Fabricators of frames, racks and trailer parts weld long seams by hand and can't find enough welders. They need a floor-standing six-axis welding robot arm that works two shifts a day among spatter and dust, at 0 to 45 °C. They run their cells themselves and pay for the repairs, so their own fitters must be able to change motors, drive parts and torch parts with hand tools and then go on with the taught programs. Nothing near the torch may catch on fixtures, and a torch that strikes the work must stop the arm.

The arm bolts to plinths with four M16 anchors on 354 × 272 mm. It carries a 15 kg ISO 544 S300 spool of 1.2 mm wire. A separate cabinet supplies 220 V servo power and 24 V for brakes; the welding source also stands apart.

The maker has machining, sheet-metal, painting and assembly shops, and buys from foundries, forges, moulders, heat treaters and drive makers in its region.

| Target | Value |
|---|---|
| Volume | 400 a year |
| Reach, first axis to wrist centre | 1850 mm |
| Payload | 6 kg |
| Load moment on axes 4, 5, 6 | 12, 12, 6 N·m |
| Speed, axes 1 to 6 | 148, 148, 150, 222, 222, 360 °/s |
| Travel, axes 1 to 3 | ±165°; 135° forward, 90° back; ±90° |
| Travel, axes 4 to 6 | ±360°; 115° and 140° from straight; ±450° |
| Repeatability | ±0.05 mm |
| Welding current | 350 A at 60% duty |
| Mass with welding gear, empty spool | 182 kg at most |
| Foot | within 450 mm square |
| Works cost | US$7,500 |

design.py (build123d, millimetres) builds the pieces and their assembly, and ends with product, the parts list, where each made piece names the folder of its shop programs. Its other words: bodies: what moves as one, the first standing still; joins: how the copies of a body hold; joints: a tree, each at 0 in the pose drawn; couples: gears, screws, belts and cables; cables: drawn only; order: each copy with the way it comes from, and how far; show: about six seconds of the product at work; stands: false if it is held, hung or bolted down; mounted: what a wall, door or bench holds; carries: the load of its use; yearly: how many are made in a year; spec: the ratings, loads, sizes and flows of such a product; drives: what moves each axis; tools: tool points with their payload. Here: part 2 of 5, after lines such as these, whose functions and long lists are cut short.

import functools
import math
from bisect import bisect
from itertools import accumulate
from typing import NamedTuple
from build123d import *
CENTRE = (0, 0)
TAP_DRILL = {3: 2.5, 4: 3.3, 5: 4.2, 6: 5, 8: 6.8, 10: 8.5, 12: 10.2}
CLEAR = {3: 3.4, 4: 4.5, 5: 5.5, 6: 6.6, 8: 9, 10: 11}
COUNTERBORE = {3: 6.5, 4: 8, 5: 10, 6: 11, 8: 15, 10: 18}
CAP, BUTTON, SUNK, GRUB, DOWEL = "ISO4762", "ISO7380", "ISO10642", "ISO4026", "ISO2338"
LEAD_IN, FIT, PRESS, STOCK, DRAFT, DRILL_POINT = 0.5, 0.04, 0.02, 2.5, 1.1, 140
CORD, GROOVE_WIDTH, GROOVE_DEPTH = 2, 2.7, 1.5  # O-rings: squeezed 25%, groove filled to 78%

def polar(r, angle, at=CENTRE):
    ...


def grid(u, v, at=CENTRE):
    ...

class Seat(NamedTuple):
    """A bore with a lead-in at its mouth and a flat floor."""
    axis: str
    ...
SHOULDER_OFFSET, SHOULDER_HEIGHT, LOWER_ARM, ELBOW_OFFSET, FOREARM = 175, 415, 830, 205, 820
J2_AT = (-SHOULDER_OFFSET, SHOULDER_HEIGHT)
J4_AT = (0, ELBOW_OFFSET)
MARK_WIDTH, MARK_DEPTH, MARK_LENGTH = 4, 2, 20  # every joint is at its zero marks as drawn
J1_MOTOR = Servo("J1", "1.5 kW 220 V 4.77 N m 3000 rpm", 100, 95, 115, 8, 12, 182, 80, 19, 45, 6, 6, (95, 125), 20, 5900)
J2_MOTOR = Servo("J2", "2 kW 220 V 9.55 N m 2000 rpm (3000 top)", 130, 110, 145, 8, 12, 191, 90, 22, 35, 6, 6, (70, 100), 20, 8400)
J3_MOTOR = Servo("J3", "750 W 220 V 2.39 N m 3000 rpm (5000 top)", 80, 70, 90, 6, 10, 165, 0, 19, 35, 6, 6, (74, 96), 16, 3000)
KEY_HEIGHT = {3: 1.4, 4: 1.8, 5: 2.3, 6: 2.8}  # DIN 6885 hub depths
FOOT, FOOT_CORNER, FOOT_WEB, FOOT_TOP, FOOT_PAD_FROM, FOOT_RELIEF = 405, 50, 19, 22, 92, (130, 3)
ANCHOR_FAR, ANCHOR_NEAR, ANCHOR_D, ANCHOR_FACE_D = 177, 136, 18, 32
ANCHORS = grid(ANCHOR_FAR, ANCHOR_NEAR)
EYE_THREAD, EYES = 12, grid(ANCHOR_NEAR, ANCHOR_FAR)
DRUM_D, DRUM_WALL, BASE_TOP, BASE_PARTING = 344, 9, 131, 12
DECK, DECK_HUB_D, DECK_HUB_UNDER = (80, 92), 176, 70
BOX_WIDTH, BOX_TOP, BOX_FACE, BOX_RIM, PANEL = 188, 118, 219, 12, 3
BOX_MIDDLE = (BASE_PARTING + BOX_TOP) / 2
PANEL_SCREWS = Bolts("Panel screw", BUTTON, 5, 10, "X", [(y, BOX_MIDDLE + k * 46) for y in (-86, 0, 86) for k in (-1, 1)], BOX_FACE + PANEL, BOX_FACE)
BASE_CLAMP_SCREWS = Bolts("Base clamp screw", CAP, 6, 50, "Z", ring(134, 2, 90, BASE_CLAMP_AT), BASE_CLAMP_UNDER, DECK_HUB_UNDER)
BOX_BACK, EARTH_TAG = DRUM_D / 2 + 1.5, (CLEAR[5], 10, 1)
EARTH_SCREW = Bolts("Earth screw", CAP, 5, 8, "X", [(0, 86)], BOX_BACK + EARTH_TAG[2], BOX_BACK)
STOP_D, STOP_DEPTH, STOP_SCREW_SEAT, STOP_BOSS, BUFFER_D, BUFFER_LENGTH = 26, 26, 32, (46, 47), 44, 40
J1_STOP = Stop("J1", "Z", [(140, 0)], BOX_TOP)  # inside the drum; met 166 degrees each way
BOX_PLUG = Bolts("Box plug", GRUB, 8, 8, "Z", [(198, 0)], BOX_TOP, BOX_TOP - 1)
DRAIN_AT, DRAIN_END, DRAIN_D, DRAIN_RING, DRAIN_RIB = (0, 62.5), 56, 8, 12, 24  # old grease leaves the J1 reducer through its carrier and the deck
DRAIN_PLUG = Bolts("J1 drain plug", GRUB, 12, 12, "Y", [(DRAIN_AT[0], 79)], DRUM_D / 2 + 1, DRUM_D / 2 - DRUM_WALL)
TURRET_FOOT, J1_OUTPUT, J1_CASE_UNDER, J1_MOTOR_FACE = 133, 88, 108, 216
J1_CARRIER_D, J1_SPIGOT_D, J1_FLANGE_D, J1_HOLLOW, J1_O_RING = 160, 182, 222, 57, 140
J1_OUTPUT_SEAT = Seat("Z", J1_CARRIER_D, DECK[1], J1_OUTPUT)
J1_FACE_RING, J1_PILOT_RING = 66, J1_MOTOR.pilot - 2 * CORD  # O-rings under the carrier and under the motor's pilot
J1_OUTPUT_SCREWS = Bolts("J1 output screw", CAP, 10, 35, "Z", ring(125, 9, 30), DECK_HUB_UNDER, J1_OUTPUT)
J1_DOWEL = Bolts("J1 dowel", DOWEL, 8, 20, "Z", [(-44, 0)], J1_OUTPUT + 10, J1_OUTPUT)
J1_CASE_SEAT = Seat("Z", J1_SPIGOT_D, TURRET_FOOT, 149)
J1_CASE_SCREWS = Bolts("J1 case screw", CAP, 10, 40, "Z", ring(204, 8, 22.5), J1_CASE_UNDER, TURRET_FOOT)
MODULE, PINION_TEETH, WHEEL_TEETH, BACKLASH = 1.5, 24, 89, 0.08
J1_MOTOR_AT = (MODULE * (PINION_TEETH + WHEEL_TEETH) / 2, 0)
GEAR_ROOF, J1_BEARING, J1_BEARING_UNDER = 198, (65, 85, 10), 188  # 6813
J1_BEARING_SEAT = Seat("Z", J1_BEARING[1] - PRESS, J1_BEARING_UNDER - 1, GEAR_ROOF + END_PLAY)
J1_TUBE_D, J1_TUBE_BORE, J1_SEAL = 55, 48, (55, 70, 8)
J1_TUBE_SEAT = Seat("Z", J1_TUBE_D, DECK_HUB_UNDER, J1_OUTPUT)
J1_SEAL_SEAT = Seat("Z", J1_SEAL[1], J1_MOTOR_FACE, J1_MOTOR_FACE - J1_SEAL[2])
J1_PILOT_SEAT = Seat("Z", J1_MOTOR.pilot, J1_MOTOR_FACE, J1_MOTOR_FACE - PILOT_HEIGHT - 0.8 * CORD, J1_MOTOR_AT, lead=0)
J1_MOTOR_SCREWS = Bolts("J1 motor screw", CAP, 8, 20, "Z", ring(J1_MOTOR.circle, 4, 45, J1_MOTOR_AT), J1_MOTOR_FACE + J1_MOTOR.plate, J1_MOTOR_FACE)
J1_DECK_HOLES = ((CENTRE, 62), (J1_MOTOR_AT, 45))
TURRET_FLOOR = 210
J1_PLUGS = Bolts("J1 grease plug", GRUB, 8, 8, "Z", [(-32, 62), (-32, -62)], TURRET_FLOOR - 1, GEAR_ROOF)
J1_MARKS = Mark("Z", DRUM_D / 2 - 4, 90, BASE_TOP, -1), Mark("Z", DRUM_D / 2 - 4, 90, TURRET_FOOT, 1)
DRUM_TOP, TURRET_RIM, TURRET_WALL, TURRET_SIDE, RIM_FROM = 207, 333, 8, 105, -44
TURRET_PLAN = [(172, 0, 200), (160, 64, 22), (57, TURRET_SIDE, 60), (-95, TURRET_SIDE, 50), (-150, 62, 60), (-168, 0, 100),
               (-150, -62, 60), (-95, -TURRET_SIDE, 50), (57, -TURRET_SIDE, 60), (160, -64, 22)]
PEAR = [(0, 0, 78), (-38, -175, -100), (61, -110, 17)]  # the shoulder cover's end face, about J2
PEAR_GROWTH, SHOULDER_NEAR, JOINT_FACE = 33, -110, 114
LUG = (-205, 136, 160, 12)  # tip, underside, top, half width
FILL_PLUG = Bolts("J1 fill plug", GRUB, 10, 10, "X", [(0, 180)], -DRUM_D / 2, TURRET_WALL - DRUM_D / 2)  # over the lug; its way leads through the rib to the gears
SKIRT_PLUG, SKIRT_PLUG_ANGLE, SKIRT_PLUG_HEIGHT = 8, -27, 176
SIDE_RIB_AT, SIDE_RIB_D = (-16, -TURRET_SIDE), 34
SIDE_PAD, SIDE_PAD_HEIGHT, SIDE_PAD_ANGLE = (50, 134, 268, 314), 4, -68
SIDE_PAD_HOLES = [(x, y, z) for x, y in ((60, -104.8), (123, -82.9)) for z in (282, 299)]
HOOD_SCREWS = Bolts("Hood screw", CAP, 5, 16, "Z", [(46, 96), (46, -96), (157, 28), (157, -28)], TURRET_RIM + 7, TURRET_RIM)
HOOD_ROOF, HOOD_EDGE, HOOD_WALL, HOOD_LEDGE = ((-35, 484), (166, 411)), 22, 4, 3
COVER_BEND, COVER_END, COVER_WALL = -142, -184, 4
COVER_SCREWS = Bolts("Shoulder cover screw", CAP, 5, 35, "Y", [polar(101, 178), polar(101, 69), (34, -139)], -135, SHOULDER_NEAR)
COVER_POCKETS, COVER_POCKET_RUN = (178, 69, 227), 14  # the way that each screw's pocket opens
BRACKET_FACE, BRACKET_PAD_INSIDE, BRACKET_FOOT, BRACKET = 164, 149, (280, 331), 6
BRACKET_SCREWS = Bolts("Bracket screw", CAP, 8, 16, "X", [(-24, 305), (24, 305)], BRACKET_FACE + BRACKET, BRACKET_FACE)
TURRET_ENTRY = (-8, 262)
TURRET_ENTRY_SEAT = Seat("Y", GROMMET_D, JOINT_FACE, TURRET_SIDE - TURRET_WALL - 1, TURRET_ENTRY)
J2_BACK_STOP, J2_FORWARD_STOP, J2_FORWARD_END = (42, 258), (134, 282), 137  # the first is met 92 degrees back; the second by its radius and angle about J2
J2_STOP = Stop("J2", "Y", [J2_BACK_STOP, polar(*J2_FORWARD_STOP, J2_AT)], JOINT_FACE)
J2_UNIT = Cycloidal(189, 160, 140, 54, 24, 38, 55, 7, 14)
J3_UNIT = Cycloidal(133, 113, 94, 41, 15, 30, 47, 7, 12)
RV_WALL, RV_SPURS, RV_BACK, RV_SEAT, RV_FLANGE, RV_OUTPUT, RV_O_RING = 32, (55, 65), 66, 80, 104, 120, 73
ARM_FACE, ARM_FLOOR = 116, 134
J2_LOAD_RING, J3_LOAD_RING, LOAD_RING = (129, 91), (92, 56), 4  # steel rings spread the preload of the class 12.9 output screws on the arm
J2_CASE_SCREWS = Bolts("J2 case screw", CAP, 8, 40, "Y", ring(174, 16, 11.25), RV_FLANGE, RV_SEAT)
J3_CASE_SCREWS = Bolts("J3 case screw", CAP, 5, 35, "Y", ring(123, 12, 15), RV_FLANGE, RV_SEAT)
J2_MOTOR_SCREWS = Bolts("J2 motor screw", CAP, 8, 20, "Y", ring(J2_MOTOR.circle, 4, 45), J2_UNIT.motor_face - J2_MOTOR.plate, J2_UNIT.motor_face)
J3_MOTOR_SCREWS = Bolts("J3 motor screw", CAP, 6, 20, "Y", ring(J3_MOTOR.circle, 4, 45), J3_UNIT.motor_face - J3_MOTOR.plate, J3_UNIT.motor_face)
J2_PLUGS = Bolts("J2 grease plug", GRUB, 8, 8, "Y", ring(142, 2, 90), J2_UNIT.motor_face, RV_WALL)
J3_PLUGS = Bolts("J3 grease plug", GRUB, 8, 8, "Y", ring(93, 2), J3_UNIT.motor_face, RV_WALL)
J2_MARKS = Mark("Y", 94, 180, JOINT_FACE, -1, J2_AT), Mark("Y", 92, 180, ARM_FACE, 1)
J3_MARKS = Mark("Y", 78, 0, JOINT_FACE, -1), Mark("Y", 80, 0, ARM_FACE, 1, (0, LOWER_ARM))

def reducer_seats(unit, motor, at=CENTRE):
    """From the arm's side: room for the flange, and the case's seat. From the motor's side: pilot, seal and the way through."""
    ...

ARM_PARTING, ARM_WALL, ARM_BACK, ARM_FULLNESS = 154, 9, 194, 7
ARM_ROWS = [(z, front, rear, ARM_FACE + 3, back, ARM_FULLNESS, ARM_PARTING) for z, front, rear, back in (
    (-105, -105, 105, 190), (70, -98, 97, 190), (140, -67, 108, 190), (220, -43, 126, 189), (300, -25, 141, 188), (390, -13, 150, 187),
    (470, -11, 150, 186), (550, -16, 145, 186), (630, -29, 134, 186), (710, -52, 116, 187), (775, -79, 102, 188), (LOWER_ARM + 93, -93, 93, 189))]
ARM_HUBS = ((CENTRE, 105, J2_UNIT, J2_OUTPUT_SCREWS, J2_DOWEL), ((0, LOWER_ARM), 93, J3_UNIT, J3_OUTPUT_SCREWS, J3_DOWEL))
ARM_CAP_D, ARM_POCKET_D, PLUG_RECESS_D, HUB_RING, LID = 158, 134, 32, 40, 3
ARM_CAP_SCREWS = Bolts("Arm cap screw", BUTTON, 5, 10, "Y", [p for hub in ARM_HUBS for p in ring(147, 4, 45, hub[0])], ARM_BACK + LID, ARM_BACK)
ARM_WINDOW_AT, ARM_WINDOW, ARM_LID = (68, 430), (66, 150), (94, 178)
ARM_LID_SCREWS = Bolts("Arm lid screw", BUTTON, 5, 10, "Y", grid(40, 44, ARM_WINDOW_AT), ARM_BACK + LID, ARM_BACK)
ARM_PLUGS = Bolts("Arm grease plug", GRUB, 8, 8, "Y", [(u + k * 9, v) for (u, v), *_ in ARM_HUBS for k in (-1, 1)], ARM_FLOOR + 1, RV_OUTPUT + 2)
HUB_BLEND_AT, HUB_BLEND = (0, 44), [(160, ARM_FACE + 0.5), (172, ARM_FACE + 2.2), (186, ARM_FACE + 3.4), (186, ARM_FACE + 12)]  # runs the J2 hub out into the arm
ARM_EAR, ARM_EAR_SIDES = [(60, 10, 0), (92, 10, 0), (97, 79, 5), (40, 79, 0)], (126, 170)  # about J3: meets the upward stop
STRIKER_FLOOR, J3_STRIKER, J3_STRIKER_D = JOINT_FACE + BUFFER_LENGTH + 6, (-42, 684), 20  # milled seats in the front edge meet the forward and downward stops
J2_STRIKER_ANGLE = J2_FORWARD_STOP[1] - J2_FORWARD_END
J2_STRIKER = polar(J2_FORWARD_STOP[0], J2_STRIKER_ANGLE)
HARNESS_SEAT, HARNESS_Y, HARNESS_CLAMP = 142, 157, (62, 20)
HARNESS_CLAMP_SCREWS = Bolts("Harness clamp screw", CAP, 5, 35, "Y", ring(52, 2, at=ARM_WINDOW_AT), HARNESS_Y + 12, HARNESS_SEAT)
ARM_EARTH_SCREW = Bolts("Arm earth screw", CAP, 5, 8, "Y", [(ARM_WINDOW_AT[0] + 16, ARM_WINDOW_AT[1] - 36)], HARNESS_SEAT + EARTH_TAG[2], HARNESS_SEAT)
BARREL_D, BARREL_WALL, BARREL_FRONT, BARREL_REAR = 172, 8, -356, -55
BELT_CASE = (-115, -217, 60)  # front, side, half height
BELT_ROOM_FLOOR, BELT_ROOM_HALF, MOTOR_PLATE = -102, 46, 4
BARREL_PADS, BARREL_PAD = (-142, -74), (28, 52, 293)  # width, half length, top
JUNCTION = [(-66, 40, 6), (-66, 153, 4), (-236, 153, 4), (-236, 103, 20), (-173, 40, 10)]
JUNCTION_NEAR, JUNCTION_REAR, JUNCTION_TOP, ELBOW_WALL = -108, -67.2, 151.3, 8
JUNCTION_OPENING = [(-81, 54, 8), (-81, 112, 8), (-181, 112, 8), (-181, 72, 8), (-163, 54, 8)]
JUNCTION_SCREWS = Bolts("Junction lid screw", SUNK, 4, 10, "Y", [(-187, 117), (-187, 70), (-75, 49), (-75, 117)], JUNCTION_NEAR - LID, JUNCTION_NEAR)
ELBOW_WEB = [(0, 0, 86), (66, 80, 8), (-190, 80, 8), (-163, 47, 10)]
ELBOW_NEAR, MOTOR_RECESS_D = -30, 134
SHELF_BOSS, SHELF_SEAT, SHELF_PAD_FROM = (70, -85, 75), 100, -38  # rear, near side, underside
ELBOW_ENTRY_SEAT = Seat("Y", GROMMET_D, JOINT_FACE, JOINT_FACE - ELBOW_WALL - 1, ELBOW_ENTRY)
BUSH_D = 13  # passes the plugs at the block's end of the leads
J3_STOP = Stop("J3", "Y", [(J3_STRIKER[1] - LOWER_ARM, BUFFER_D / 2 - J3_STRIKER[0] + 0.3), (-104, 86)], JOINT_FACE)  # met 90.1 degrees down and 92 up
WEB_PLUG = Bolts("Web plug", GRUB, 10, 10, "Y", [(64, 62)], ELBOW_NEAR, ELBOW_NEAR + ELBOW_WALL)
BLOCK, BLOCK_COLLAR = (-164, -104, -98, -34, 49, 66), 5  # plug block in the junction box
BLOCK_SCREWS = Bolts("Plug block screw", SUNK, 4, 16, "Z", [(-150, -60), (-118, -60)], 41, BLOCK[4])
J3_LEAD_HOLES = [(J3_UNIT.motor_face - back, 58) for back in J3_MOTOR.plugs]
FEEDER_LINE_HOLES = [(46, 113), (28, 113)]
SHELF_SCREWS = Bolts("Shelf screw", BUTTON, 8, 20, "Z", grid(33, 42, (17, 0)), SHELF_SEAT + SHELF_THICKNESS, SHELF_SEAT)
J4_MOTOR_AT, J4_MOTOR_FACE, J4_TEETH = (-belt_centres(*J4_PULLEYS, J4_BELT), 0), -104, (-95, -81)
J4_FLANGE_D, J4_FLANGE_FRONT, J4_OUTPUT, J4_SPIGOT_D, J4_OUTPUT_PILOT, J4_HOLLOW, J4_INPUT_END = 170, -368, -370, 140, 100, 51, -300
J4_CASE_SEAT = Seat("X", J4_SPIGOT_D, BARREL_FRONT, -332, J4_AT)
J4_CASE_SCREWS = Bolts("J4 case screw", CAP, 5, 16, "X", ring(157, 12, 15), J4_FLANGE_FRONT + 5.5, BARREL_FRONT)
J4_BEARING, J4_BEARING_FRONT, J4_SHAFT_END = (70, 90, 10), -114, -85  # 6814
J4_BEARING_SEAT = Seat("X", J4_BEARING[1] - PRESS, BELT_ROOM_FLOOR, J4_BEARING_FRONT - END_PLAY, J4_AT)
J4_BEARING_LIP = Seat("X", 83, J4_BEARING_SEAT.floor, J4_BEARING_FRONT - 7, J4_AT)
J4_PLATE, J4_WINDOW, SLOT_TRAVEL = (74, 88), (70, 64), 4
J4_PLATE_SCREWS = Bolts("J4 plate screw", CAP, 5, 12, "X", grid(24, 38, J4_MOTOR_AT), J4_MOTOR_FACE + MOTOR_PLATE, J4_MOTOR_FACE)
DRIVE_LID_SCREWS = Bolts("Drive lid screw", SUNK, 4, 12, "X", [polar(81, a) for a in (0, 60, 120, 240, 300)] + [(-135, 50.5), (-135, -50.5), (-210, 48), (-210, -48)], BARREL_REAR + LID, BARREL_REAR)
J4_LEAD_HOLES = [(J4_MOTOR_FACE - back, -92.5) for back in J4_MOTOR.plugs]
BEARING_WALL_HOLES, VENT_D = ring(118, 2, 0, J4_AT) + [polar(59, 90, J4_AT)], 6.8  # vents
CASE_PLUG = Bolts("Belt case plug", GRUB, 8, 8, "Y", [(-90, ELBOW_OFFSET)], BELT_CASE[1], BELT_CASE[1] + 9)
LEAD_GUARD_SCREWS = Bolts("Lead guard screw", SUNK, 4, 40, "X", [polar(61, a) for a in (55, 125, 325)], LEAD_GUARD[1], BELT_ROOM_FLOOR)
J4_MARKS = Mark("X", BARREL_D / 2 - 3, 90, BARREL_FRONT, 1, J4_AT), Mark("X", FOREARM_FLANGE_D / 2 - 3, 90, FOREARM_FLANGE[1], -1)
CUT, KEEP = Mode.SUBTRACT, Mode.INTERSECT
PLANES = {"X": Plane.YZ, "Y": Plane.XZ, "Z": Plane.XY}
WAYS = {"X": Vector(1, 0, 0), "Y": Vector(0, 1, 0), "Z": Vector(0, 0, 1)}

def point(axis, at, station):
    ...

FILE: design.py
def seated(axis, at, station, way=1, spin=0):
    """The place of something round whose own z runs along an axis."""
    return Plane(point(axis, at, station), x_dir=PLANES[axis].x_dir, z_dir=WAYS[axis] * way).location * Rot(0, 0, spin)


def tangents(circles):
    """The straight runs of a band laid anticlockwise round circles (u, v, radius); it passes inside those of negative radius."""
    runs = []
    for (u, v, r), (p, q, s) in zip(circles, circles[1:] + circles[:1]):
        out = math.degrees(math.atan2(q - v, p - u) - math.acos(max(-1, min(1, (r - s) / math.hypot(p - u, q - v)))))
        runs.append((polar(r, out, (u, v)), polar(s, out, (p, q)), out))
    return runs


def wrapped(circles, grow=0, at=CENTRE):
    """A sketch of arcs and their common tangents."""
    circles = [(u + at[0], v + at[1], max(r + grow, 0) if r >= 0 else r + grow) for u, v, r in circles]
    runs = tangents(circles)
    with BuildSketch() as sketch:
        with BuildLine():
            for (u, v, r), (_, come, before), (leave, arrive, after) in zip(circles, runs[-1:] + runs, runs):
                sweep = (after - before) % 360 if r > 0 else -((before - after) % 360)
                if r:
                    ThreePointArc(come, polar(r, before + sweep / 2, (u, v)), leave)
                if math.dist(leave, arrive) > 1e-4:
                    Line(leave, arrive)
        make_face()
    return sketch.sketch


def corners(points, grow=0, at=CENTRE):
    """A sketch through corners (u, v, radius), anticlockwise; grown or shrunk, it keeps a radius of 2 at least."""
    circles = []
    for a, (u, v, r), b in zip(points[-1:] + points, points, points[1:] + points[:1]):
        come, leave = Vector(u - a[0], v - a[1]).normalized(), Vector(b[0] - u, b[1] - v).normalized()
        side = 1 if come.cross(leave).Z > 0 else -1
        radius = max(r + side * grow, 2 if r else 0)
        centre = Vector(u, v) + (leave - come).normalized() * (radius - side * grow) / math.sqrt((1 + come.dot(leave)) / 2)
        circles.append((centre.X, centre.Y, side * radius))
    return wrapped(circles, at=at)


def oblong(u0, u1, v0, v1, r=0):
    (u0, u1), (v0, v1) = sorted((u0, u1)), sorted((v0, v1))
    return corners([(u1, v0, r), (u1, v1, r), (u0, v1, r), (u0, v0, r)])


def tablet(size, r, at=CENTRE):
    return oblong(at[0] - size[0] / 2, at[0] + size[0] / 2, at[1] - size[1] / 2, at[1] + size[1] / 2, r)


def disc(d, *spots):
    with BuildSketch() as sketch:
        with Locations(*(spots or [CENTRE])):
            Circle(d / 2)
    return sketch.sketch


def slots(spots, d, travel, angle=0):
    with BuildSketch() as sketch:
        with Locations(*spots):
            SlotCenterToCenter(travel, d, rotation=angle)
    return sketch.sketch


def pad(axis, sketch, a, b, taper=0, mode=Mode.ADD):
    """Extrudes a sketch from station a to b."""
    solid = extrude(sketch, abs(b - a), dir=(0, 0, 1), taper=taper, mode=Mode.PRIVATE)
    if (b - a) * PLANES[axis].z_dir.dot(WAYS[axis]) < 0:
        solid = solid.mirror(Plane.XY)
    add(solid.moved(Pos(point(axis, CENTRE, a)) * PLANES[axis].location), mode=mode)


def drafted(sketch, near, far, parting=0):
    """Extrudes a sketch along y to both sides of the parting, with draft."""
    pad("Y", sketch, parting, near, DRAFT)
    pad("Y", sketch, parting, far, DRAFT)


def turned(axis, outside, inside=None, spots=(CENTRE,), mode=Mode.ADD):
    """Revolves what lies between two runs of (diameter, station) points."""
    inside = inside or [(0, outside[0][1]), (0, outside[-1][1])]
    profile = list(dict.fromkeys((d / 2, w) for d, w in outside + inside[::-1]))
    with BuildSketch() as sketch:
        Polygon(*profile, align=None)
    solid = revolve(sketch.sketch.rotate(Axis.X, 90), Axis.Z, mode=Mode.PRIVATE)
    with Locations(*[seated(axis, at, 0) for at in spots]):
        add(solid, mode=mode)


def rod(axis, d, a, b, spots=(CENTRE,), mode=Mode.ADD):
    turned(axis, [(d, a), (d, b)], spots=spots, mode=mode)


def drill(axis, d, a, b, spots=(CENTRE,)):
    rod(axis, d, a, b, spots, CUT)


def bore(*seats):
    for s in seats:
        way = math.copysign(s.lead, s.floor - s.mouth)
        turned(s.axis, [(s.d + 2 * s.lead, s.mouth), (s.d, s.mouth + way), (s.d, s.floor)], spots=[s.at], mode=CUT)


def face_groove(axis, ring_d, face, way, spots=(CENTRE,)):
    """The groove of an O-ring of that bore, which pressure from inside lays against the outer wall."""
    outer, floor = ring_d + 2 * CORD, face + way * GROOVE_DEPTH
    turned(axis, [(outer, face), (outer, floor)], [(outer - 2 * GROOVE_WIDTH, face), (outer - 2 * GROOVE_WIDTH, floor)], spots, CUT)


def seat_stop(stop):
    bore(*stop.seats)
    tap(stop.screw)


def notch(*marks):
    for mark in marks:
        pad(mark.axis, slots([mark.place(MARK_LENGTH / 2)], MARK_WIDTH, MARK_LENGTH, mark.angle), mark.face, mark.floor, mode=CUT)


def drill_point(d):
    return d / 2 / math.tan(math.radians(DRILL_POINT / 2))


def tap(bolts, through=None):
    """The threads that take these screws: blind, or through to a station."""
    start, core, way = bolts.seat - bolts.way * 4 if bolts.kind == GRUB else bolts.face, TAP_DRILL[bolts.size], bolts.way
    blind = lambda: [(bolts.size, bolts.thread_end), (core, bolts.thread_end), (core, bolts.drill_end), (0, bolts.drill_end + way * drill_point(core))]
    turned(bolts.axis, [(bolts.size, start)] + (blind() if through is None else [(bolts.size, through)]), spots=bolts.spots, mode=CUT)


def clear(bolts, counterbore=None, d=None, end=None):
    """The holes that these screws pass: countersunk for sunk heads, or counterbored from a station."""
    hole, head = CLEAR[bolts.size], 2.24 * bolts.size
    mouth = [(head, bolts.seat), (hole, bolts.seat + bolts.way * (head - hole) / 2)] if bolts.kind == SUNK else [(hole, bolts.seat)]
    if counterbore is not None:
        mouth = [(d or COUNTERBORE[bolts.size], counterbore), (d or COUNTERBORE[bolts.size], bolts.seat)] + mouth
    turned(bolts.axis, mouth + [(hole, bolts.face if end is None else end)], spots=bolts.spots, mode=CUT)


def grease_way(plug, end):
    """A plug's thread, and the drilling that goes on behind it to a station."""
    core = TAP_DRILL[plug.size]
    turned(plug.axis, [(plug.size, plug.seat - plug.way * 4), (plug.size, plug.thread_end), (core, plug.thread_end), (core, end), (0, end + plug.way * drill_point(core))], spots=plug.spots, mode=CUT)


def ream(dowel):
    """The blind reamed holes that hold these dowels."""
    core, way = dowel.size - 0.2, dowel.way
    turned(dowel.axis, [(dowel.size, dowel.face), (dowel.size, dowel.tip), (core, dowel.tip), (core, dowel.drill_end), (0, dowel.drill_end + way * drill_point(core))],
           spots=dowel.spots, mode=CUT)


def keyway(motor, a, b, play=0.0, mode=CUT):
    """DIN 6885 keyway on +x, or with play the key that sits in it."""
    pad("Z", oblong(0, motor.shaft / 2 + KEY_HEIGHT[motor.key] - 5 * play, play / 2 - motor.key / 2, motor.key / 2 - play / 2), a, b, mode=mode)


def edges_at(part, axis, station):
    index = "XYZ".index(axis)
    return part.edges().filter_by(lambda e: all(abs(tuple(e @ t)[index] - station) < 1e-4 for t in (0, 0.4, 1)))


def gear_outline(teeth):
    """Involute teeth of 20 degrees, the first on +x."""
    pitch, angle = MODULE * teeth / 2, math.radians(20)
    base, root, tip = pitch * math.cos(angle), pitch - 1.25 * MODULE, pitch + MODULE
    involute = lambda a: math.tan(a) - a
    half = lambda r: math.degrees((math.pi * MODULE / 2 - BACKLASH) / (2 * pitch) + involute(angle) - involute(math.acos(min(base / r, 1))))
    foot = root + 0.35 * MODULE
    flank = [(r, half(r)) for r in (foot, pitch, tip)]
    with BuildSketch() as sketch:
        with BuildLine():
            for turn in (360 * k / teeth for k in range(teeth)):
                rise, fall = [polar(r, turn - a) for r, a in flank], [polar(r, turn + a) for r, a in flank[::-1]]
                ThreePointArc(*rise)
                ThreePointArc(rise[-1], polar(tip, turn), fall[0])
                ThreePointArc(*fall)
                ThreePointArc(fall[-1], polar(root, turn + 180 / teeth), polar(foot, turn + 360 / teeth - flank[0][1]))
        make_face()
    return sketch.sketch


def groove_pulley(pulley, a, b):
    with BuildSketch() as sketch:
        with PolarLocations(pulley.groove_circle / 2 + 0.8, pulley.teeth):
            SlotCenterToCenter(1.6, pulley.groove)
    pad("Z", sketch.sketch, a, b, mode=CUT)

# ---------------------------------------------------------------- lofts

def cross_section(x, y0, y1, z0, z1, n, mid, slope, side):
    """The outline across X at x: y0 to y1 wide at height mid, z0 to z1 high. n: 2 an ellipse, 3 full, 6 nearly square; (above, below) if they differ. Both halves lean in from mid by slope, the draft."""
    y, half, edges = (y0 + y1) / 2, (y1 - y0) / 2, []
    for high, power in zip((z1 - mid, z0 - mid), n if isinstance(n, tuple) else (n, n)):
        if abs(high) < 1e-6:
            edges.append(Edge.make_line((x, y1, mid), (x, y0, mid)))
            continue
        lean = min(slope * abs(high), 0.6 * half)
        turns = [k * math.pi / 400 for k in range(401)]
        rise = [abs(math.sin(t)) ** (2 / power) if 0 < k < 400 else 0 for k, t in enumerate(turns)]
        fine = [Vector(x, y + (half - lean * r) * math.copysign(abs(math.cos(t)) ** (2 / power), math.cos(t)), mid + high * r) for t, r in zip(turns, rise)]
        run = [0, *accumulate((b - a).length for a, b in zip(fine, fine[1:]))]
        spots = [(bisect(run, s := run[-1] * k / 12) - 1, s) for k in range(1, 12)]
        points = [fine[0], *(fine[i] + (fine[i + 1] - fine[i]) * ((s - run[i]) / (run[i + 1] - run[i])) for i, s in spots), fine[-1]]
        ways = [Vector(0, -lean, way * high).normalized() * (run[-1] / 12) for way in (1, -1)]
        edges.append(Edge.make_spline(points, ways, parameters=list(range(13)), scale=False))
    return Wire([edges[side < 0], Edge.make_line((x, y0, mid), (x, y1, mid))] if side else edges)


def rounded(s, depth, how):
    """Rows that close the end s over depth: a "dome", a barrel about "y" or "z" (which narrows at its tip, for draft), or "flat" with an edge of that radius."""
    x, y0, y1, z0, z1, n, mid = s
    y, out = (y0 + y1) / 2, []
    for f in (0.12, 0.2, 0.3, 0.4, 0.5, 0.6, 0.7, 0.8, 0.87, 0.93, 0.97, 0.99, 1):
        fy, fz = {"dome": (f, f), "y": (1, f), "z": (f, 1 - (1 - f) ** 4 * 1.3), "flat": (1, 1)}[how]
        edge = abs(depth) * (1 - f) * (how == "flat")
        out.append((x + depth * (1 - math.sqrt(1 - f * f)), y + (y0 - y) * fy + edge, y + (y1 - y) * fy - edge, mid + (z0 - mid) * fz + edge, mid + (z1 - mid) * fz - edge, n, mid))
    return out


def even(rows):
    """Rows at even steps, on curves that pass through the given ones and never overshoot them: a loft through uneven sections bulges."""
    flat = [(*r[:5], *(r[5] if isinstance(r[5], tuple) else (r[5], r[5])), r[6]) for r in rows]
    steps = [math.hypot(b[0] - a[0], max(abs(v - u) for u, v in zip(a[1:5], b[1:5]))) for a, b in zip(flat, flat[1:])]
    rates = [[(v - u) / h for u, v in zip(a, b)] for a, b, h in zip(flat, flat[1:], steps)]
    slopes = [rates[0], *([2 * p * q / (p + q) if p * q > 0 else 0 for p, q in zip(a, b)] for a, b in zip(rates, rates[1:])), rates[-1]]
    out, count = [], min(max(round(sum(steps) / 15), 20), 40)
    for i in range(count):
        s, k = i * sum(steps) / (count - 1), 0
        while k < len(steps) - 1 and s > steps[k]:
            s, k = s - steps[k], k + 1
        t, h = s / steps[k], steps[k]
        r = [(1 + 2 * t) * (1 - t) ** 2 * a + t * (1 - t) ** 2 * h * p + t * t * (3 - 2 * t) * b + t * t * (t - 1) * h * q for a, b, p, q in zip(flat[k], flat[k + 1], slopes[k], slopes[k + 1])]
        out.append((*r[:5], (r[5], r[6]), r[7]))
    return out


def laid(rows, wall, start, end, past):
    rows = [(*r[:5], r[5] if len(r) > 5 else 2.5, r[6] if len(r) > 6 else (r[3] + r[4]) / 2) for r in rows]
    if wall:
        slope = lambda k, i: (rows[min(k + 1, len(rows) - 1)][i] - rows[max(k - 1, 0)][i]) / (rows[min(k + 1, len(rows) - 1)][0] - rows[max(k - 1, 0)][0])
        rows = [(r[0], *(r[i] + wall * math.hypot(1, slope(k, i)) * (1 if i % 2 else -1) for i in range(1, 5)), *r[5:]) for k, r in enumerate(rows)]
    for way, how in ((1, start), (-1, end)):
        first, rest = (rows[0], rows[1:]) if way > 0 else (rows[-1], rows[-2::-1])
        first = (first[0] + way * (wall if how else -past * bool(wall)), *first[1:])
        rows = ((rounded(first, way * max(how[0] - wall, 1), how[1]) if how else [first]) + rest)[::way]
    return even(rows)


def lofted(rows, wall=0.0, start=None, end=None, side=0, past=1.0, draft=1.5, at=Plane.XY):
    """A smooth solid along X through rows (x, y0, y1, z0, z1, n, mid); n and mid may be left off; mid = z0 (a flat bottom) is for solid bodies with square or dome ends only.
    start, end: (depth, "dome", "y", "z" or "flat") closes that end inside the first or last x, round or with an edge radius, and the next row lies further in than depth; None cuts it square and leaves it open.
    With wall: the room inside, which runs past an open end. side: 1 or -1 gives only what lies above or below mid; a room then reaches 1 past it, so that a half shell is the one less the other. at: where X, Y and Z lie."""
    rows = [(*r[:6], r[6] - side * bool(wall)) for r in laid(rows, wall, start, end, past)]
    near = [(rows[max(k - 1, 0)], rows[min(k + 1, len(rows) - 1)]) for k in range(len(rows))]
    steep = [min(math.hypot(1, max(abs(b[1] - a[1]), abs(b[2] - a[2])) / (b[0] - a[0])), 4) for a, b in near]
    return Solid.make_loft([at * cross_section(*r, math.tan(math.radians(draft)) * s, side) for r, s in zip(rows, steep)])


# ---------------------------------------------------------------- castings
# Each has a body (its outside as cast, with stock), a room (what the cores leave free) and its machined features.

@functools.cache
def base_body():
    drum_foot = DRUM_D + 4.4
    with BuildPart() as base:
        for end in (-STOCK, FOOT_WEB):
            pad("Z", tablet((FOOT, FOOT), FOOT_CORNER), BASE_PARTING, end, 1.5)
        fillet(edges_at(base, "Z", FOOT_WEB), 4)
        for u, v in grid(1, 1):  # raised pads under the anchor bolts
            pad("Z", corners([(u * a, v * b, r) for a, b, r in ((FOOT_PAD_FROM, FOOT_PAD_FROM, 5), (FOOT / 2 - 5, FOOT_PAD_FROM, 5), (FOOT / 2 - 5, FOOT / 2 - 5, FOOT_CORNER - 5),
                                                                (FOOT_PAD_FROM, FOOT / 2 - 5, 5))][::u * v]), FOOT_WEB - 1, FOOT_TOP + 1.5, 10)
        blend = [(drum_foot + 16 - 16 * math.sin(a), FOOT_WEB + 8 - 8 * math.cos(a)) for a in (0, math.pi / 4, math.pi / 2)]
        with BuildSketch(Plane.XZ):
            with BuildLine():
                Polyline((drum_foot / 2, FOOT_WEB + 8), (DRUM_D / 2, BASE_TOP + STOCK), (0, BASE_TOP + STOCK), (0, BASE_PARTING), (blend[0][0] / 2, BASE_PARTING), (blend[0][0] / 2, FOOT_WEB))
                ThreePointArc(*[(d / 2, z) for d, z in blend])
            make_face()
        revolve(axis=Axis.Z)
        with BuildPart():
            pad("Z", oblong(100, BOX_FACE + 2 * STOCK, -BOX_WIDTH / 2 - 2, BOX_WIDTH / 2 + 2), BASE_PARTING, BOX_TOP, DRAFT)
            pad("X", oblong(-BOX_WIDTH, BOX_WIDTH, 0, BASE_TOP), BOX_FACE + STOCK, BOX_FACE + 20, mode=CUT)
    return base.part


@functools.cache
def base_room():
    inside = DRUM_D - 2 * DRUM_WALL
    with BuildPart() as room:
        with BuildPart() as under:
            turned("Z", [(inside + 4, -10), (inside + 2, DECK[0])], [(0, -10), (0, DECK_HUB_UNDER - STOCK), (DECK_HUB_D - 8, DECK_HUB_UNDER - STOCK), (DECK_HUB_D + 20, DECK[0])])
            fillet(edges_at(under, "Z", DECK[0]), 5)
            with PolarLocations((DECK_HUB_D + inside) / 4, 4, 45):  # ribs under the deck
                with Locations((0, 0, DECK[0])):
                    Box((inside - DECK_HUB_D) / 2 + 8, 8, 2 * (DECK[0] - DECK_HUB_UNDER), mode=CUT)
            pad("Z", oblong(-DRAIN_RIB / 2, DRAIN_RIB / 2, DECK_HUB_D / 2 - 8, DRUM_D / 2), DECK_HUB_UNDER, DECK[0], mode=CUT)
            turned("Z", [(18, DECK_HUB_UNDER - STOCK), (22, DECK[0])], spots=BASE_CLAMP_SCREWS.spots, mode=CUT)
        with BuildPart() as over:
            turned("Z", [(inside, DECK[1] - 2), (inside, BASE_TOP + 10)], [(DECK_HUB_D + 10, DECK[1] - 2), (DECK_HUB_D, DECK[1] + STOCK), (0, DECK[1] + STOCK), (0, BASE_TOP + 10)])
            fillet(edges_at(over, "Z", DECK[1] - 2).sort_by(SortBy.LENGTH)[-1], 5)
            turned("Z", [(STOP_BOSS[0] + 6, DECK[0]), (STOP_BOSS[0] + 3, J1_STOP.face + STOCK)], spots=J1_STOP.spots, mode=CUT)
        rod("Z", J1_TUBE_D - 2 * STOCK, 0, BASE_TOP)
        with BuildPart():
            pad("X", tablet((BOX_WIDTH - 2 * BOX_RIM - 2, BOX_TOP - BASE_PARTING - 2 * BOX_RIM), 6, (0, BOX_MIDDLE)), 100, BOX_FACE + 10)
            rod("Z", 2 * BOX_BACK, DECK_HUB_UNDER, BASE_TOP, mode=CUT)
    return room.part


def make_base():
    with BuildPart() as base:
        add(base_body())
        add(base_room(), mode=CUT)
        # mounting face, with a relief in the middle of each side
        pad("Z", tablet((2 * FOOT, 2 * FOOT), 0), 0, -10, mode=CUT)
        for size in ((FOOT_RELIEF[0], 2 * FOOT), (2 * FOOT, FOOT_RELIEF[0])):
            pad("Z", tablet(size, 0), 0, FOOT_RELIEF[1], mode=CUT)
        drill("Z", ANCHOR_D, 0, BASE_TOP, ANCHORS)
        drill("Z", EYE_THREAD, 0, BASE_TOP, EYES)
        drill("Z", ANCHOR_FACE_D, FOOT_TOP, FOOT_TOP + 5, ANCHORS)
        # rim and the seat of the J1 reducer
        drill("Z", DRUM_D + 10, BASE_TOP, BASE_TOP + 10)
        drill("Z", DECK_HUB_D + 20, DECK[1], DECK[1] + 5)
        drill("Z", DECK_HUB_D + 4, DECK_HUB_UNDER, DECK_HUB_UNDER - 5)
        bore(J1_OUTPUT_SEAT, J1_TUBE_SEAT)
        clear(J1_OUTPUT_SCREWS)
        ream(J1_DOWEL)
        face_groove("Z", J1_FACE_RING, J1_OUTPUT, -1)
        notch(J1_MARKS[0])
        # grease drain, and the seats of the cable clamp
        face_groove("Z", DRAIN_RING, J1_OUTPUT, -1, [DRAIN_AT])
        drill("Z", DRAIN_D, J1_OUTPUT, DRAIN_PLUG.spots[0][1], [DRAIN_AT])
        grease_way(DRAIN_PLUG, DRAIN_END)
        drill("Z", 24, DECK_HUB_UNDER, DECK_HUB_UNDER - 5, BASE_CLAMP_SCREWS.spots)
        tap(BASE_CLAMP_SCREWS)
        # connector box
        pad("X", oblong(-BOX_WIDTH, BOX_WIDTH, 0, BASE_TOP), BOX_FACE, BOX_FACE + 10, mode=CUT)
        tap(PANEL_SCREWS)
        tap(BOX_PLUG, BOX_TOP - BOX_RIM - 1)
        tap(EARTH_SCREW)
        drill("Z", BUFFER_D + 1, J1_STOP.face, J1_STOP.face + 5, J1_STOP.spots)
        seat_stop(J1_STOP)
    return base.part


def pear(grow, at=CENTRE):
    return wrapped(PEAR, grow, at)


@functools.cache
def turret_body():
    with BuildPart() as turret:
        turned("Z", [(DRUM_D, TURRET_FOOT - STOCK), (DRUM_D, DRUM_TOP), (2 * TURRET_SIDE - 10, DRUM_TOP + 6)])
        fillet(edges_at(turret, "Z", DRUM_TOP), 6)
        pad("Z", corners(TURRET_PLAN), DRUM_TOP - 10, TURRET_RIM - 1)
        with BuildPart():  # stock on the rim that carries the hood
            pad("Z", corners(TURRET_PLAN), TURRET_RIM - 2, TURRET_RIM + STOCK)
            pad("Z", oblong(RIM_FROM, -FOOT, -FOOT, FOOT), 0, 2 * TURRET_RIM, mode=CUT)
        drafted(pear(PEAR_GROWTH, J2_AT), SHOULDER_NEAR - STOCK, JOINT_FACE + STOCK)
        drafted(oblong(LUG[0], -DRUM_D / 2 + 6, LUG[1], LUG[2], 4), -LUG[3], LUG[3])
        turned("Z", [(SIDE_RIB_D, DRUM_TOP), (SIDE_RIB_D, TURRET_RIM - 16), (SIDE_RIB_D - 20, TURRET_RIM - 4)], spots=[SIDE_RIB_AT])
        with BuildPart():  # accessory pad
            pad("Y", oblong(*SIDE_PAD, 6), -60, -TURRET_SIDE - 10, DRAFT)
            pad("Z", corners(TURRET_PLAN, SIDE_PAD_HEIGHT), DRUM_TOP, TURRET_RIM, mode=KEEP)
        pad("Y", wrapped([(*TURRET_ENTRY, 32), (*J2_BACK_STOP, STOP_BOSS[0] / 2 + 3)]), 80, JOINT_FACE + STOCK, 3)
        pad("Y", disc(STOP_BOSS[0] + 4, J2_STOP.spots[1]), 0, JOINT_FACE + STOCK, DRAFT)
    return turret.part


@functools.cache
def turret_room():
    ring_d, cup_d = J1_FLANGE_D + 10, J2_UNIT.spigot + 18
    with BuildPart() as room:
        with BuildPart() as skirt:
            turned("Z", [(DRUM_D - 2 * TURRET_WALL, TURRET_FOOT - 10), (DRUM_D - 2 * TURRET_WALL, GEAR_ROOF)], [(ring_d, TURRET_FOOT - 10), (ring_d, 162), (J1_SPIGOT_D + 12, 176), (J1_SPIGOT_D + 12, GEAR_ROOF)])
            fillet(edges_at(skirt, "Z", GEAR_ROOF), 5)
            rod("Z", 72, 160, GEAR_ROOF + 1, [J1_MOTOR_AT], CUT)
            pad("Z", oblong(-DRUM_D / 2, -J1_SPIGOT_D / 2, -LUG[3], LUG[3]), LUG[1], GEAR_ROOF + 1, mode=CUT)  # the rib that meets the J1 buffer
        with BuildPart() as gears:
            rod("Z", J1_SPIGOT_D - 2 * STOCK - 1, TURRET_FOOT - 10, GEAR_ROOF)
            fillet(edges_at(gears, "Z", GEAR_ROOF), 4)
            rod("Z", 52, 160, GEAR_ROOF, [J1_MOTOR_AT])
            turned("Z", [(J1_BEARING[1] + 14, J1_BEARING_SEAT.mouth), (J1_BEARING[1] + 20, GEAR_ROOF + 1)], mode=CUT)
            rod("Z", J1_BEARING[1] - 2 * STOCK - 1, 180, GEAR_ROOF - STOCK)
        rod("Z", J1_DECK_HOLES[0][1] - 2 * STOCK, 180, J1_MOTOR_FACE + 10)
        with BuildPart() as upper:
            pad("Z", corners(TURRET_PLAN, -TURRET_WALL), TURRET_FLOOR, TURRET_RIM + 10)
            fillet(edges_at(upper, "Z", TURRET_FLOOR), 5)
            pad("Z", oblong(RIM_FROM - 14, -FOOT, -FOOT, FOOT), BRACKET_FOOT[0] - 8, 2 * TURRET_RIM, mode=CUT)
            pad("Z", tablet((J1_MOTOR.flange + 6, J1_MOTOR.flange + 6), 8, J1_MOTOR_AT), TURRET_FLOOR - 1, J1_MOTOR_FACE + STOCK, mode=CUT)
            rod("Z", J1_SEAL[1] + 16, TURRET_FLOOR - 1, J1_MOTOR_FACE + STOCK, mode=CUT)
            pad("Z", oblong(BRACKET_PAD_INSIDE, 180, -40, 40, 6), BRACKET_FOOT[0] + 6, TURRET_RIM + 20, mode=CUT)
            rod("Z", 20, TURRET_RIM - 24, TURRET_RIM + 20, HOOD_SCREWS.spots[:2], CUT)
            rod("Y", STOP_BOSS[0], JOINT_FACE - STOP_BOSS[1], JOINT_FACE, J2_STOP.spots, CUT)
        with BuildPart():
            pad("Y", pear(PEAR_GROWTH - TURRET_WALL - 2, J2_AT), SHOULDER_NEAR - 10, RV_SEAT - 26)
            with BuildPart():  # the cable way behind the motor, through to the middle of the turret
                pad("Y", oblong(-140, RIM_FROM, BRACKET_FOOT[0] - 16, TURRET_RIM - 12, 8), -80, 80)
            rod("Y", cup_d, J2_UNIT.motor_face - STOCK, JOINT_FACE, [J2_AT], CUT)
            rod("Y", 2 * PEAR[0][2] + 2 * PEAR_GROWTH - 10, RV_SEAT - 26, JOINT_FACE, [J2_AT], CUT)
            rod("Y", 18, SHOULDER_NEAR - 20, SHOULDER_NEAR + 24, COVER_SCREWS.shifted(*J2_AT).spots, CUT)
        reducer_room(J2_UNIT, J2_AT)
    return room.part


def reducer_room(unit, at):
    turned("Y", [(unit.hub, 0), (unit.hub, RV_WALL), (unit.spigot - 4, RV_WALL), (unit.spigot - 4, RV_SEAT + STOCK), (unit.flange - 3, RV_SEAT + STOCK),
                 (unit.flange - 3, JOINT_FACE + 10)], spots=[at])

def motor_seat(motor, at):
    return tablet((motor.flange + 1, motor.flange + 1), round(motor.flange / 9), at)


def machine_for_reducer(unit, motor, at, case_screws, motor_screws, plugs):
    pad("Y", motor_seat(motor, at), unit.motor_face, unit.motor_face - 5, mode=CUT)
    bore(*reducer_seats(unit, motor, at))
    tap(case_screws.shifted(*at))
    tap(motor_screws.shifted(*at))
    tap(plugs.shifted(*at), RV_WALL + 2)


AT_SKIRT_PLUG = Plane((*polar(DRUM_D / 2, SKIRT_PLUG_ANGLE), SKIRT_PLUG_HEIGHT), z_dir=(*polar(1, SKIRT_PLUG_ANGLE), 0)).location


def make_turret():
    with BuildPart() as turret:
        add(turret_body())
        add(turret_room(), mode=CUT)
        # J1: the reducer's case, the centre gear's bearing, the tube's seal and the motor
        drill("Z", DRUM_D + 10, TURRET_FOOT, TURRET_FOOT - 10)
        bore(J1_CASE_SEAT, J1_BEARING_SEAT)
        tap(J1_CASE_SCREWS)
        drill("Z", J1_BEARING[1] - 7, GEAR_ROOF, J1_BEARING_SEAT.floor + 1)
        pad("Z", tablet((J1_MOTOR.flange + 10, J1_MOTOR.flange + 10), 10, J1_MOTOR_AT), J1_MOTOR_FACE, J1_MOTOR_FACE + 5, mode=CUT)
        drill("Z", J1_SEAL[1] + 20, J1_MOTOR_FACE, J1_MOTOR_FACE + 5)
        bore(J1_SEAL_SEAT, J1_PILOT_SEAT)
        for at, d in J1_DECK_HOLES:
            drill("Z", d, GEAR_ROOF - 1, J1_MOTOR_FACE, [at])
        tap(J1_MOTOR_SCREWS)
        tap(J1_PLUGS, GEAR_ROOF - 4)
        grease_way(FILL_PLUG, 6 - J1_SPIGOT_D / 2)
        with Locations(AT_SKIRT_PLUG):
            Cylinder(SKIRT_PLUG / 2, 2 * TURRET_WALL + 2, mode=CUT)
        notch(J1_MARKS[1], J2_MARKS[0])
        # hood, spool bracket and accessory pad
        pad("Z", oblong(RIM_FROM - 2, DRUM_D, -DRUM_D, DRUM_D), TURRET_RIM, TURRET_RIM + 5, mode=CUT)
        tap(HOOD_SCREWS)
        pad("Z", oblong(BRACKET_FACE, DRUM_D, -DRUM_D, DRUM_D), BRACKET_FOOT[0] - 2, TURRET_RIM, mode=CUT)
        tap(BRACKET_SCREWS, 140)
        with Locations(*[Plane(at, z_dir=(*polar(1, SIDE_PAD_ANGLE), 0)) for at in SIDE_PAD_HOLES]):
            Cylinder(3, 36, mode=CUT)
        # J2
        pad("Y", oblong(-FOOT, FOOT, DRUM_TOP + 15, 2 * FOOT), JOINT_FACE, JOINT_FACE + 5, mode=CUT)
        pad("Y", pear(PEAR_GROWTH + 2, J2_AT), SHOULDER_NEAR, SHOULDER_NEAR - 5, mode=CUT)
        machine_for_reducer(J2_UNIT, J2_MOTOR, J2_AT, J2_CASE_SCREWS, J2_MOTOR_SCREWS, J2_PLUGS)
        tap(COVER_SCREWS.shifted(*J2_AT))
        bore(TURRET_ENTRY_SEAT)
        seat_stop(J2_STOP)
    return turret.part


def hood_shape(inset):
    """The hood's outside, or inset by its wall the room under it."""
    (x0, z0), (x1, z1) = HOOD_ROOF
    slope, ends = (z1 - z0) / (x1 - x0), (J2_AT[0], DRUM_D / 2 + 20)
    drop = inset * math.hypot(1, slope)
    with BuildPart() as hood:
        pad("Z", corners(TURRET_PLAN[:3] + [(ends[0], TURRET_SIDE, 40), (ends[0], -TURRET_SIDE, 40)] + TURRET_PLAN[-2:], HOOD_LEDGE - inset), TURRET_RIM - STOCK - inset, z0 + 10, DRAFT)
        pad("Y", corners([(ends[0] - 20, z0 + 20, 0), (ends[0] - 20, z0 - drop, 0), (x0, z0 - drop, 0), (ends[1], z0 + slope * (ends[1] - x0) - drop, 0), (ends[1], z0 + 20, 0)]), -DRUM_D, DRUM_D, mode=CUT)
        side = TURRET_SIDE + HOOD_LEDGE
        for way in (1, -1):  # the roof's bevelled edges
            for at, along in (((x0, z0), (1, 0)), ((x0, z0), (1, slope))):
                run = Vector(along[0], 0, along[1]).normalized()
                out = (run.cross(Vector(0, 1, 0)) + Vector(0, way, 0)).normalized()
                split(bisect_by=Plane(Vector(at[0], way * (side - HOOD_EDGE), at[1]) - out * inset, z_dir=out), keep=Keep.BOTTOM)
    return hood.part


def hood_wells(d):
    """Open wells down to the hood's four screws."""
    with BuildSketch() as sketch:
        for x, y in HOOD_SCREWS.spots:
            add(slots([polar(15, angle := math.copysign(90, y) if abs(y) > 50 else 0, (x, y))], d, 30, angle))
    return sketch.sketch


@functools.cache
def hood_body():
    with BuildPart() as hood:
        add(hood_shape(0))
        pad("Z", hood_wells(14), HOOD_SCREWS.seat + 1, HOOD_ROOF[0][1], -2, CUT)
    return hood.part


@functools.cache
def hood_room():
    with BuildPart() as room:
        add(hood_shape(HOOD_WALL))
        pad("Z", hood_wells(14 + 2 * HOOD_WALL), TURRET_RIM - 20, HOOD_ROOF[0][1], -2, CUT)
        clearance = PEAR[0][2] + PEAR_GROWTH + 2  # the front follows the shoulder barrel
        pad("Y", wrapped([(*J2_AT, clearance), (J2_AT[0], DRUM_TOP, clearance)]), -DRUM_D, DRUM_D)
    return room.part


def make_motor_hood():
    with BuildPart() as hood:
        add(hood_body())
        add(hood_room(), mode=CUT)
        pad("Z", tablet((FOOT, FOOT), 0), TURRET_RIM, TURRET_RIM - 10, mode=CUT)
        clear(HOOD_SCREWS, HOOD_SCREWS.seat + 2)
    return hood.part


def cover_shape(inset):
    grow = PEAR_GROWTH - 2 - inset
    bend = grow - (SHOULDER_NEAR + STOCK - COVER_BEND) * math.tan(math.radians(DRAFT))
    with BuildPart() as cover:
        pad("Y", pear(grow), SHOULDER_NEAR + STOCK, COVER_BEND, DRAFT)
        pad("Y", pear(bend), COVER_BEND, COVER_END + inset, math.degrees(math.atan2(bend + inset, COVER_BEND - COVER_END)))
        fillet(edges_at(cover, "Y", COVER_END + inset), 9 - inset)
        fillet(edges_at(cover, "Y", COVER_BEND), 16 - inset)
    return cover.part


@functools.cache
def shoulder_cover_body():
    return cover_shape(0)


@functools.cache
def shoulder_cover_room():
    with BuildPart() as room:
        add(cover_shape(COVER_WALL + 1))
        turned("Y", [(17, SHOULDER_NEAR + 10), (21, COVER_END)], spots=COVER_SCREWS.spots, mode=CUT)
    return room.part


def make_shoulder_cover():
    with BuildPart() as cover:
        add(shoulder_cover_body())
        add(shoulder_cover_room(), mode=CUT)
        pad("Y", tablet((FOOT, FOOT), 0), SHOULDER_NEAR, SHOULDER_NEAR + 5, mode=CUT)
        clear(COVER_SCREWS)
        for at, angle in zip(COVER_SCREWS.spots, COVER_POCKETS):
            pad("Y", slots([polar(COVER_POCKET_RUN / 2, angle, at)], COUNTERBORE[COVER_SCREWS.size], COVER_POCKET_RUN, angle), COVER_SCREWS.seat, COVER_END, mode=CUT)
    return cover.part


ARM_PLANE = Plane((0, 0, 0), x_dir=(0, 0, 1), z_dir=(0, 1, 0))


@functools.cache
def arm_body():
    with BuildPart() as arm:
        add(lofted(ARM_ROWS, start=(ARM_HUBS[0][1], "z"), end=(ARM_HUBS[1][1], "z"), draft=2, at=ARM_PLANE))
        for at, radius, *_ in ARM_HUBS:
            turned("Y", [(2 * radius - 13, ARM_FACE - STOCK), (2 * radius - 11, ARM_PARTING - 8)], spots=[at])
            turned("Y", [(ARM_CAP_D + 6, ARM_PARTING + 8), (ARM_CAP_D + 2, ARM_BACK + STOCK)], spots=[at])
            turned("Y", [(PLUG_RECESS_D + 2, ARM_FACE - STOCK), (PLUG_RECESS_D, ARM_PLUGS.face)], spots=[at], mode=CUT)
        pad("Y", tablet((ARM_LID[0] + 4, ARM_LID[1] + 4), 36, ARM_WINDOW_AT), ARM_PARTING + 8, ARM_BACK + STOCK, 2)
        with BuildPart():
            turned("Y", HUB_BLEND, spots=[HUB_BLEND_AT])
            rod("Y", 2 * ARM_HUBS[0][1] - 20, ARM_FACE, ARM_PARTING, mode=CUT)
            pad("Y", oblong(-70, 90, 0, 2 * ARM_HUBS[0][1]), ARM_FACE, ARM_PARTING, mode=KEEP)
        drafted(corners(ARM_EAR, at=(0, LOWER_ARM)), *ARM_EAR_SIDES, ARM_PARTING)
    return arm.part


@functools.cache
def arm_room():
    with BuildPart() as room:
        add(lofted([(x, y0, y1, z0, z1, 4, mid) for x, y0, y1, z0, z1, _, mid in ARM_ROWS[1:-1]], ARM_WALL, at=ARM_PLANE))
        for at, radius, *_ in ARM_HUBS:
            rod("Y", 2 * radius - 24, ARM_FACE, ARM_FLOOR + 2, [at], CUT)
            rod("Y", ARM_CAP_D, ARM_BACK - 20, ARM_BACK, [at], CUT)
        for (u, v), *_ in ARM_HUBS:
            rod("Y", ARM_POCKET_D, ARM_FLOOR + 2, ARM_BACK + 10, [(u, v)])
            pad("Y", tablet((80, 80), 10, (u, v + math.copysign(55, LOWER_ARM / 2 - v))), ARM_FLOOR + 4, ARM_BACK - 22)
        pad("Y", tablet(ARM_WINDOW, 24, ARM_WINDOW_AT), ARM_PARTING, ARM_BACK + 10)
        pad("Y", tablet((64, 20), 9, ARM_WINDOW_AT), ARM_FACE + 6, HARNESS_SEAT + STOCK, mode=CUT)
        rod("Y", 16, ARM_FACE + 6, HARNESS_SEAT + STOCK, ARM_EARTH_SCREW.spots, CUT)
        rod("Y", BUFFER_D + 20, ARM_FACE, ARM_BACK, [J2_STRIKER, (J3_STRIKER[0] - BUFFER_D / 2, J3_STRIKER[1])], CUT)
    return room.part


def strikers():
    """The J2 buffer comes into its seat along its own circle; the J3 buffer meets a flat."""
    along = J2_STRIKER_ANGLE + 97
    return slots([polar(15, along, J2_STRIKER)], BUFFER_D, 30, along), oblong(J3_STRIKER[0] - J3_STRIKER_D - 2, J3_STRIKER[0], J3_STRIKER[1] - 22, J3_STRIKER[1] + 20, J3_STRIKER_D / 2)


def load_ring_seats():
    return [(at, outside + 4, inside - 2) for (at, *_), (outside, inside) in zip(ARM_HUBS, (J2_LOAD_RING, J3_LOAD_RING))]


def make_lower_arm():
    with BuildPart() as arm:
        add(arm_body())
        add(arm_room(), mode=CUT)
        pad("Y", oblong(-FOOT, FOOT, -FOOT, LOWER_ARM + FOOT), ARM_FACE, ARM_FACE - 5, mode=CUT)
        pad("Y", oblong(-FOOT, FOOT, -FOOT, LOWER_ARM + FOOT), ARM_BACK, ARM_BACK + 5, mode=CUT)
        for at, _, unit, screws, dowel in ARM_HUBS:
            bore(Seat("Y", unit.carrier, ARM_FACE, RV_OUTPUT, at))
            clear(screws.shifted(*at))
            ream(dowel.shifted(*at))
            face_groove("Y", HUB_RING, RV_OUTPUT, 1, [at])
        for at, outside, inside in load_ring_seats():
            turned("Y", [(outside, ARM_FLOOR), (outside, ARM_FLOOR + 3)], [(inside, ARM_FLOOR), (inside, ARM_FLOOR + 3)], [at], CUT)
        for seat in strikers():
            pad("Y", seat, ARM_FACE, STRIKER_FLOOR, mode=CUT)
        notch(J2_MARKS[1], J3_MARKS[1])
        tap(ARM_PLUGS, ARM_PLUGS.face - 1)
        tap(ARM_CAP_SCREWS)
        tap(ARM_LID_SCREWS)
        pad("Y", tablet((64, 24), 6, ARM_WINDOW_AT), HARNESS_SEAT, HARNESS_SEAT + 5, mode=CUT)
        tap(HARNESS_CLAMP_SCREWS)
        drill("Y", 18, HARNESS_SEAT, HARNESS_SEAT + 5, ARM_EARTH_SCREW.spots)
        tap(ARM_EARTH_SCREW)
    return arm.part


@functools.cache
def elbow_body():
    front, side, half = BELT_CASE
    with BuildPart() as elbow:
        rod("X", BARREL_D, BARREL_FRONT - STOCK, BARREL_REAR + STOCK, [J4_AT])
        with BuildPart() as case:
            pad("Y", oblong(front, BARREL_REAR + 20, ELBOW_OFFSET - half, ELBOW_OFFSET + half, 7), 0, side, DRAFT)
            pad("X", tablet((4 * FOOT, 4 * FOOT), 0), BARREL_REAR + STOCK, BARREL_REAR + 30, mode=CUT)
            fillet([e for e in edges_at(case, "Y", side) if e.center().X < BARREL_REAR], 2.5)
        for x in BARREL_PADS:
            with BuildPart() as boss:
                drafted(oblong(x - BARREL_PAD[0] / 2, x + BARREL_PAD[0] / 2, ELBOW_OFFSET + 50, BARREL_PAD[2]), -BARREL_PAD[1], BARREL_PAD[1])
                fillet([e for e in boss.edges().filter_by(Axis.Z) if abs(e.center().Y) > 1], 12)
        drafted(corners(JUNCTION), JUNCTION_NEAR - STOCK, JOINT_FACE + STOCK)
        with BuildPart() as web:
            drafted(wrapped(ELBOW_WEB), ELBOW_NEAR, JOINT_FACE + STOCK)
            fillet(edges_at(web, "Y", ELBOW_NEAR), 4)
        drafted(corners([(SHELF_BOSS[0], SHELF_BOSS[2], 4), (SHELF_BOSS[0], SHELF_SEAT + 4, 0), (SHELF_PAD_FROM, SHELF_SEAT + 4, 0), (SHELF_PAD_FROM - 5, SHELF_SEAT - 1, 0),
                         (-80, SHELF_SEAT - 1, 0), (-80, SHELF_BOSS[2], 0)]), SHELF_BOSS[1], JOINT_FACE + STOCK)
    return elbow.part


@functools.cache
def elbow_room():
    inside, wall = BARREL_D - 2 * BARREL_WALL, J4_BEARING_FRONT - 6
    with BuildPart() as room:
        turned("X", [(J4_SPIGOT_D - 6, BARREL_FRONT - 10), (J4_SPIGOT_D - 6, -334), (inside, -322), (inside, wall - 5), (inside - 10, wall), (J4_BEARING[1] - 14, wall),
                     (J4_BEARING[1] - 14, BELT_ROOM_FLOOR), (inside - 4, BELT_ROOM_FLOOR), (inside - 4, BARREL_REAR + 10)], spots=[J4_AT])
        with BuildPart():
            pad("X", oblong(BELT_CASE[1] + 9, 0, ELBOW_OFFSET - BELT_ROOM_HALF, ELBOW_OFFSET + BELT_ROOM_HALF, 7), BELT_ROOM_FLOOR, BARREL_REAR + 10)
        with BuildPart():
            pad("Y", corners(JUNCTION, -ELBOW_WALL - 1), JUNCTION_NEAR + ELBOW_WALL, JOINT_FACE - ELBOW_WALL)
            with BuildPart():
                pad("Y", wrapped(ELBOW_WEB[:1] + [(56, 70, 12), (-150, 70, 12), (-150, 45, 12)], -ELBOW_WALL - 2), ELBOW_NEAR + ELBOW_WALL, RV_SEAT - 20)
                rod("Y", MOTOR_RECESS_D + 30, ELBOW_NEAR, J3_UNIT.motor_face + 8, mode=CUT)
                rod("Y", J3_UNIT.spigot + 12, 0, JOINT_FACE, mode=CUT)
            rod("Y", STOP_BOSS[0], JOINT_FACE - STOP_BOSS[1], JOINT_FACE, J3_STOP.spots, CUT)
            rod("Y", 13, JUNCTION_NEAR, JUNCTION_NEAR + 16, JUNCTION_SCREWS.spots, CUT)
        pad("Y", corners(JUNCTION_OPENING), JUNCTION_NEAR - 10, JUNCTION_NEAR + 20)
        turned("Y", [(MOTOR_RECESS_D + 2, ELBOW_NEAR - 10), (MOTOR_RECESS_D, J3_UNIT.motor_face - 6), (MOTOR_RECESS_D - 7, J3_UNIT.motor_face - STOCK)])
        reducer_room(J3_UNIT, CENTRE)
    return room.part


def j4_plate_seat():
    return tablet((J4_PLATE[0] + SLOT_TRAVEL + 2, J4_PLATE[1] + 2), 8, (J4_MOTOR_AT[0], ELBOW_OFFSET))


def j4_window():
    return tablet(J4_WINDOW, 8, (J4_MOTOR_AT[0], ELBOW_OFFSET))


def make_elbow():
    everywhere = tablet((4 * FOOT, 4 * FOOT), 0)
    with BuildPart() as elbow:
        add(elbow_body())
        add(elbow_room(), mode=CUT)
        # J3
        pad("Y", everywhere, JOINT_FACE, JOINT_FACE + 5, mode=CUT)
        machine_for_reducer(J3_UNIT, J3_MOTOR, CENTRE, J3_CASE_SCREWS, J3_MOTOR_SCREWS, J3_PLUGS)
        bore(ELBOW_ENTRY_SEAT)
        seat_stop(J3_STOP)
        tap(WEB_PLUG)
        notch(J3_MARKS[0], J4_MARKS[0])
        # J4
        pad("X", everywhere, BARREL_FRONT, BARREL_FRONT - 5, mode=CUT)
        bore(J4_CASE_SEAT, J4_BEARING_SEAT, J4_BEARING_LIP)
        tap(J4_CASE_SCREWS.shifted(*J4_AT))
        drill("X", VENT_D, J4_BEARING_FRONT - 10, BELT_ROOM_FLOOR, BEARING_WALL_HOLES)
        pad("X", oblong(-FOOT, FOOT, SHELF_SEAT + 10, FOOT), BARREL_REAR, BARREL_REAR + 5, mode=CUT)
        tap(DRIVE_LID_SCREWS.shifted(*J4_AT))
        pad("X", j4_plate_seat(), J4_MOTOR_FACE, BELT_ROOM_FLOOR + 1, mode=CUT)
        pad("X", j4_window(), BELT_CASE[0] - 1, J4_MOTOR_FACE, mode=CUT)
        tap(J4_PLATE_SCREWS.shifted(*J4_AT), BELT_CASE[0] - 1)
        tap(CASE_PLUG, CASE_PLUG.face + 2)
        tap(LEAD_GUARD_SCREWS.shifted(*J4_AT))
        # junction box and shelf
        pad("Y", junction_face(), JUNCTION_NEAR, JUNCTION_NEAR - 5, mode=CUT)
        tap(JUNCTION_SCREWS)
        clear(BLOCK_SCREWS, end=BLOCK[4] + 3)
        drill("X", BUSH_D, -80, -60, J3_LEAD_HOLES + FEEDER_LINE_HOLES)
        drill("Z", BUSH_D, 140, 156, J4_LEAD_HOLES)
        pad("Z", oblong(SHELF_PAD_FROM - 10, FOOT, -FOOT, FOOT), SHELF_SEAT, SHELF_SEAT + 6, mode=CUT)
        tap(SHELF_SCREWS)
    return elbow.part


def junction_face():
    """The junction lid lies flush in this recess."""
    return corners([(-50, 24, 8), (-50, 124, 8), (-194, 124, 5), (-194, 24, 8)])
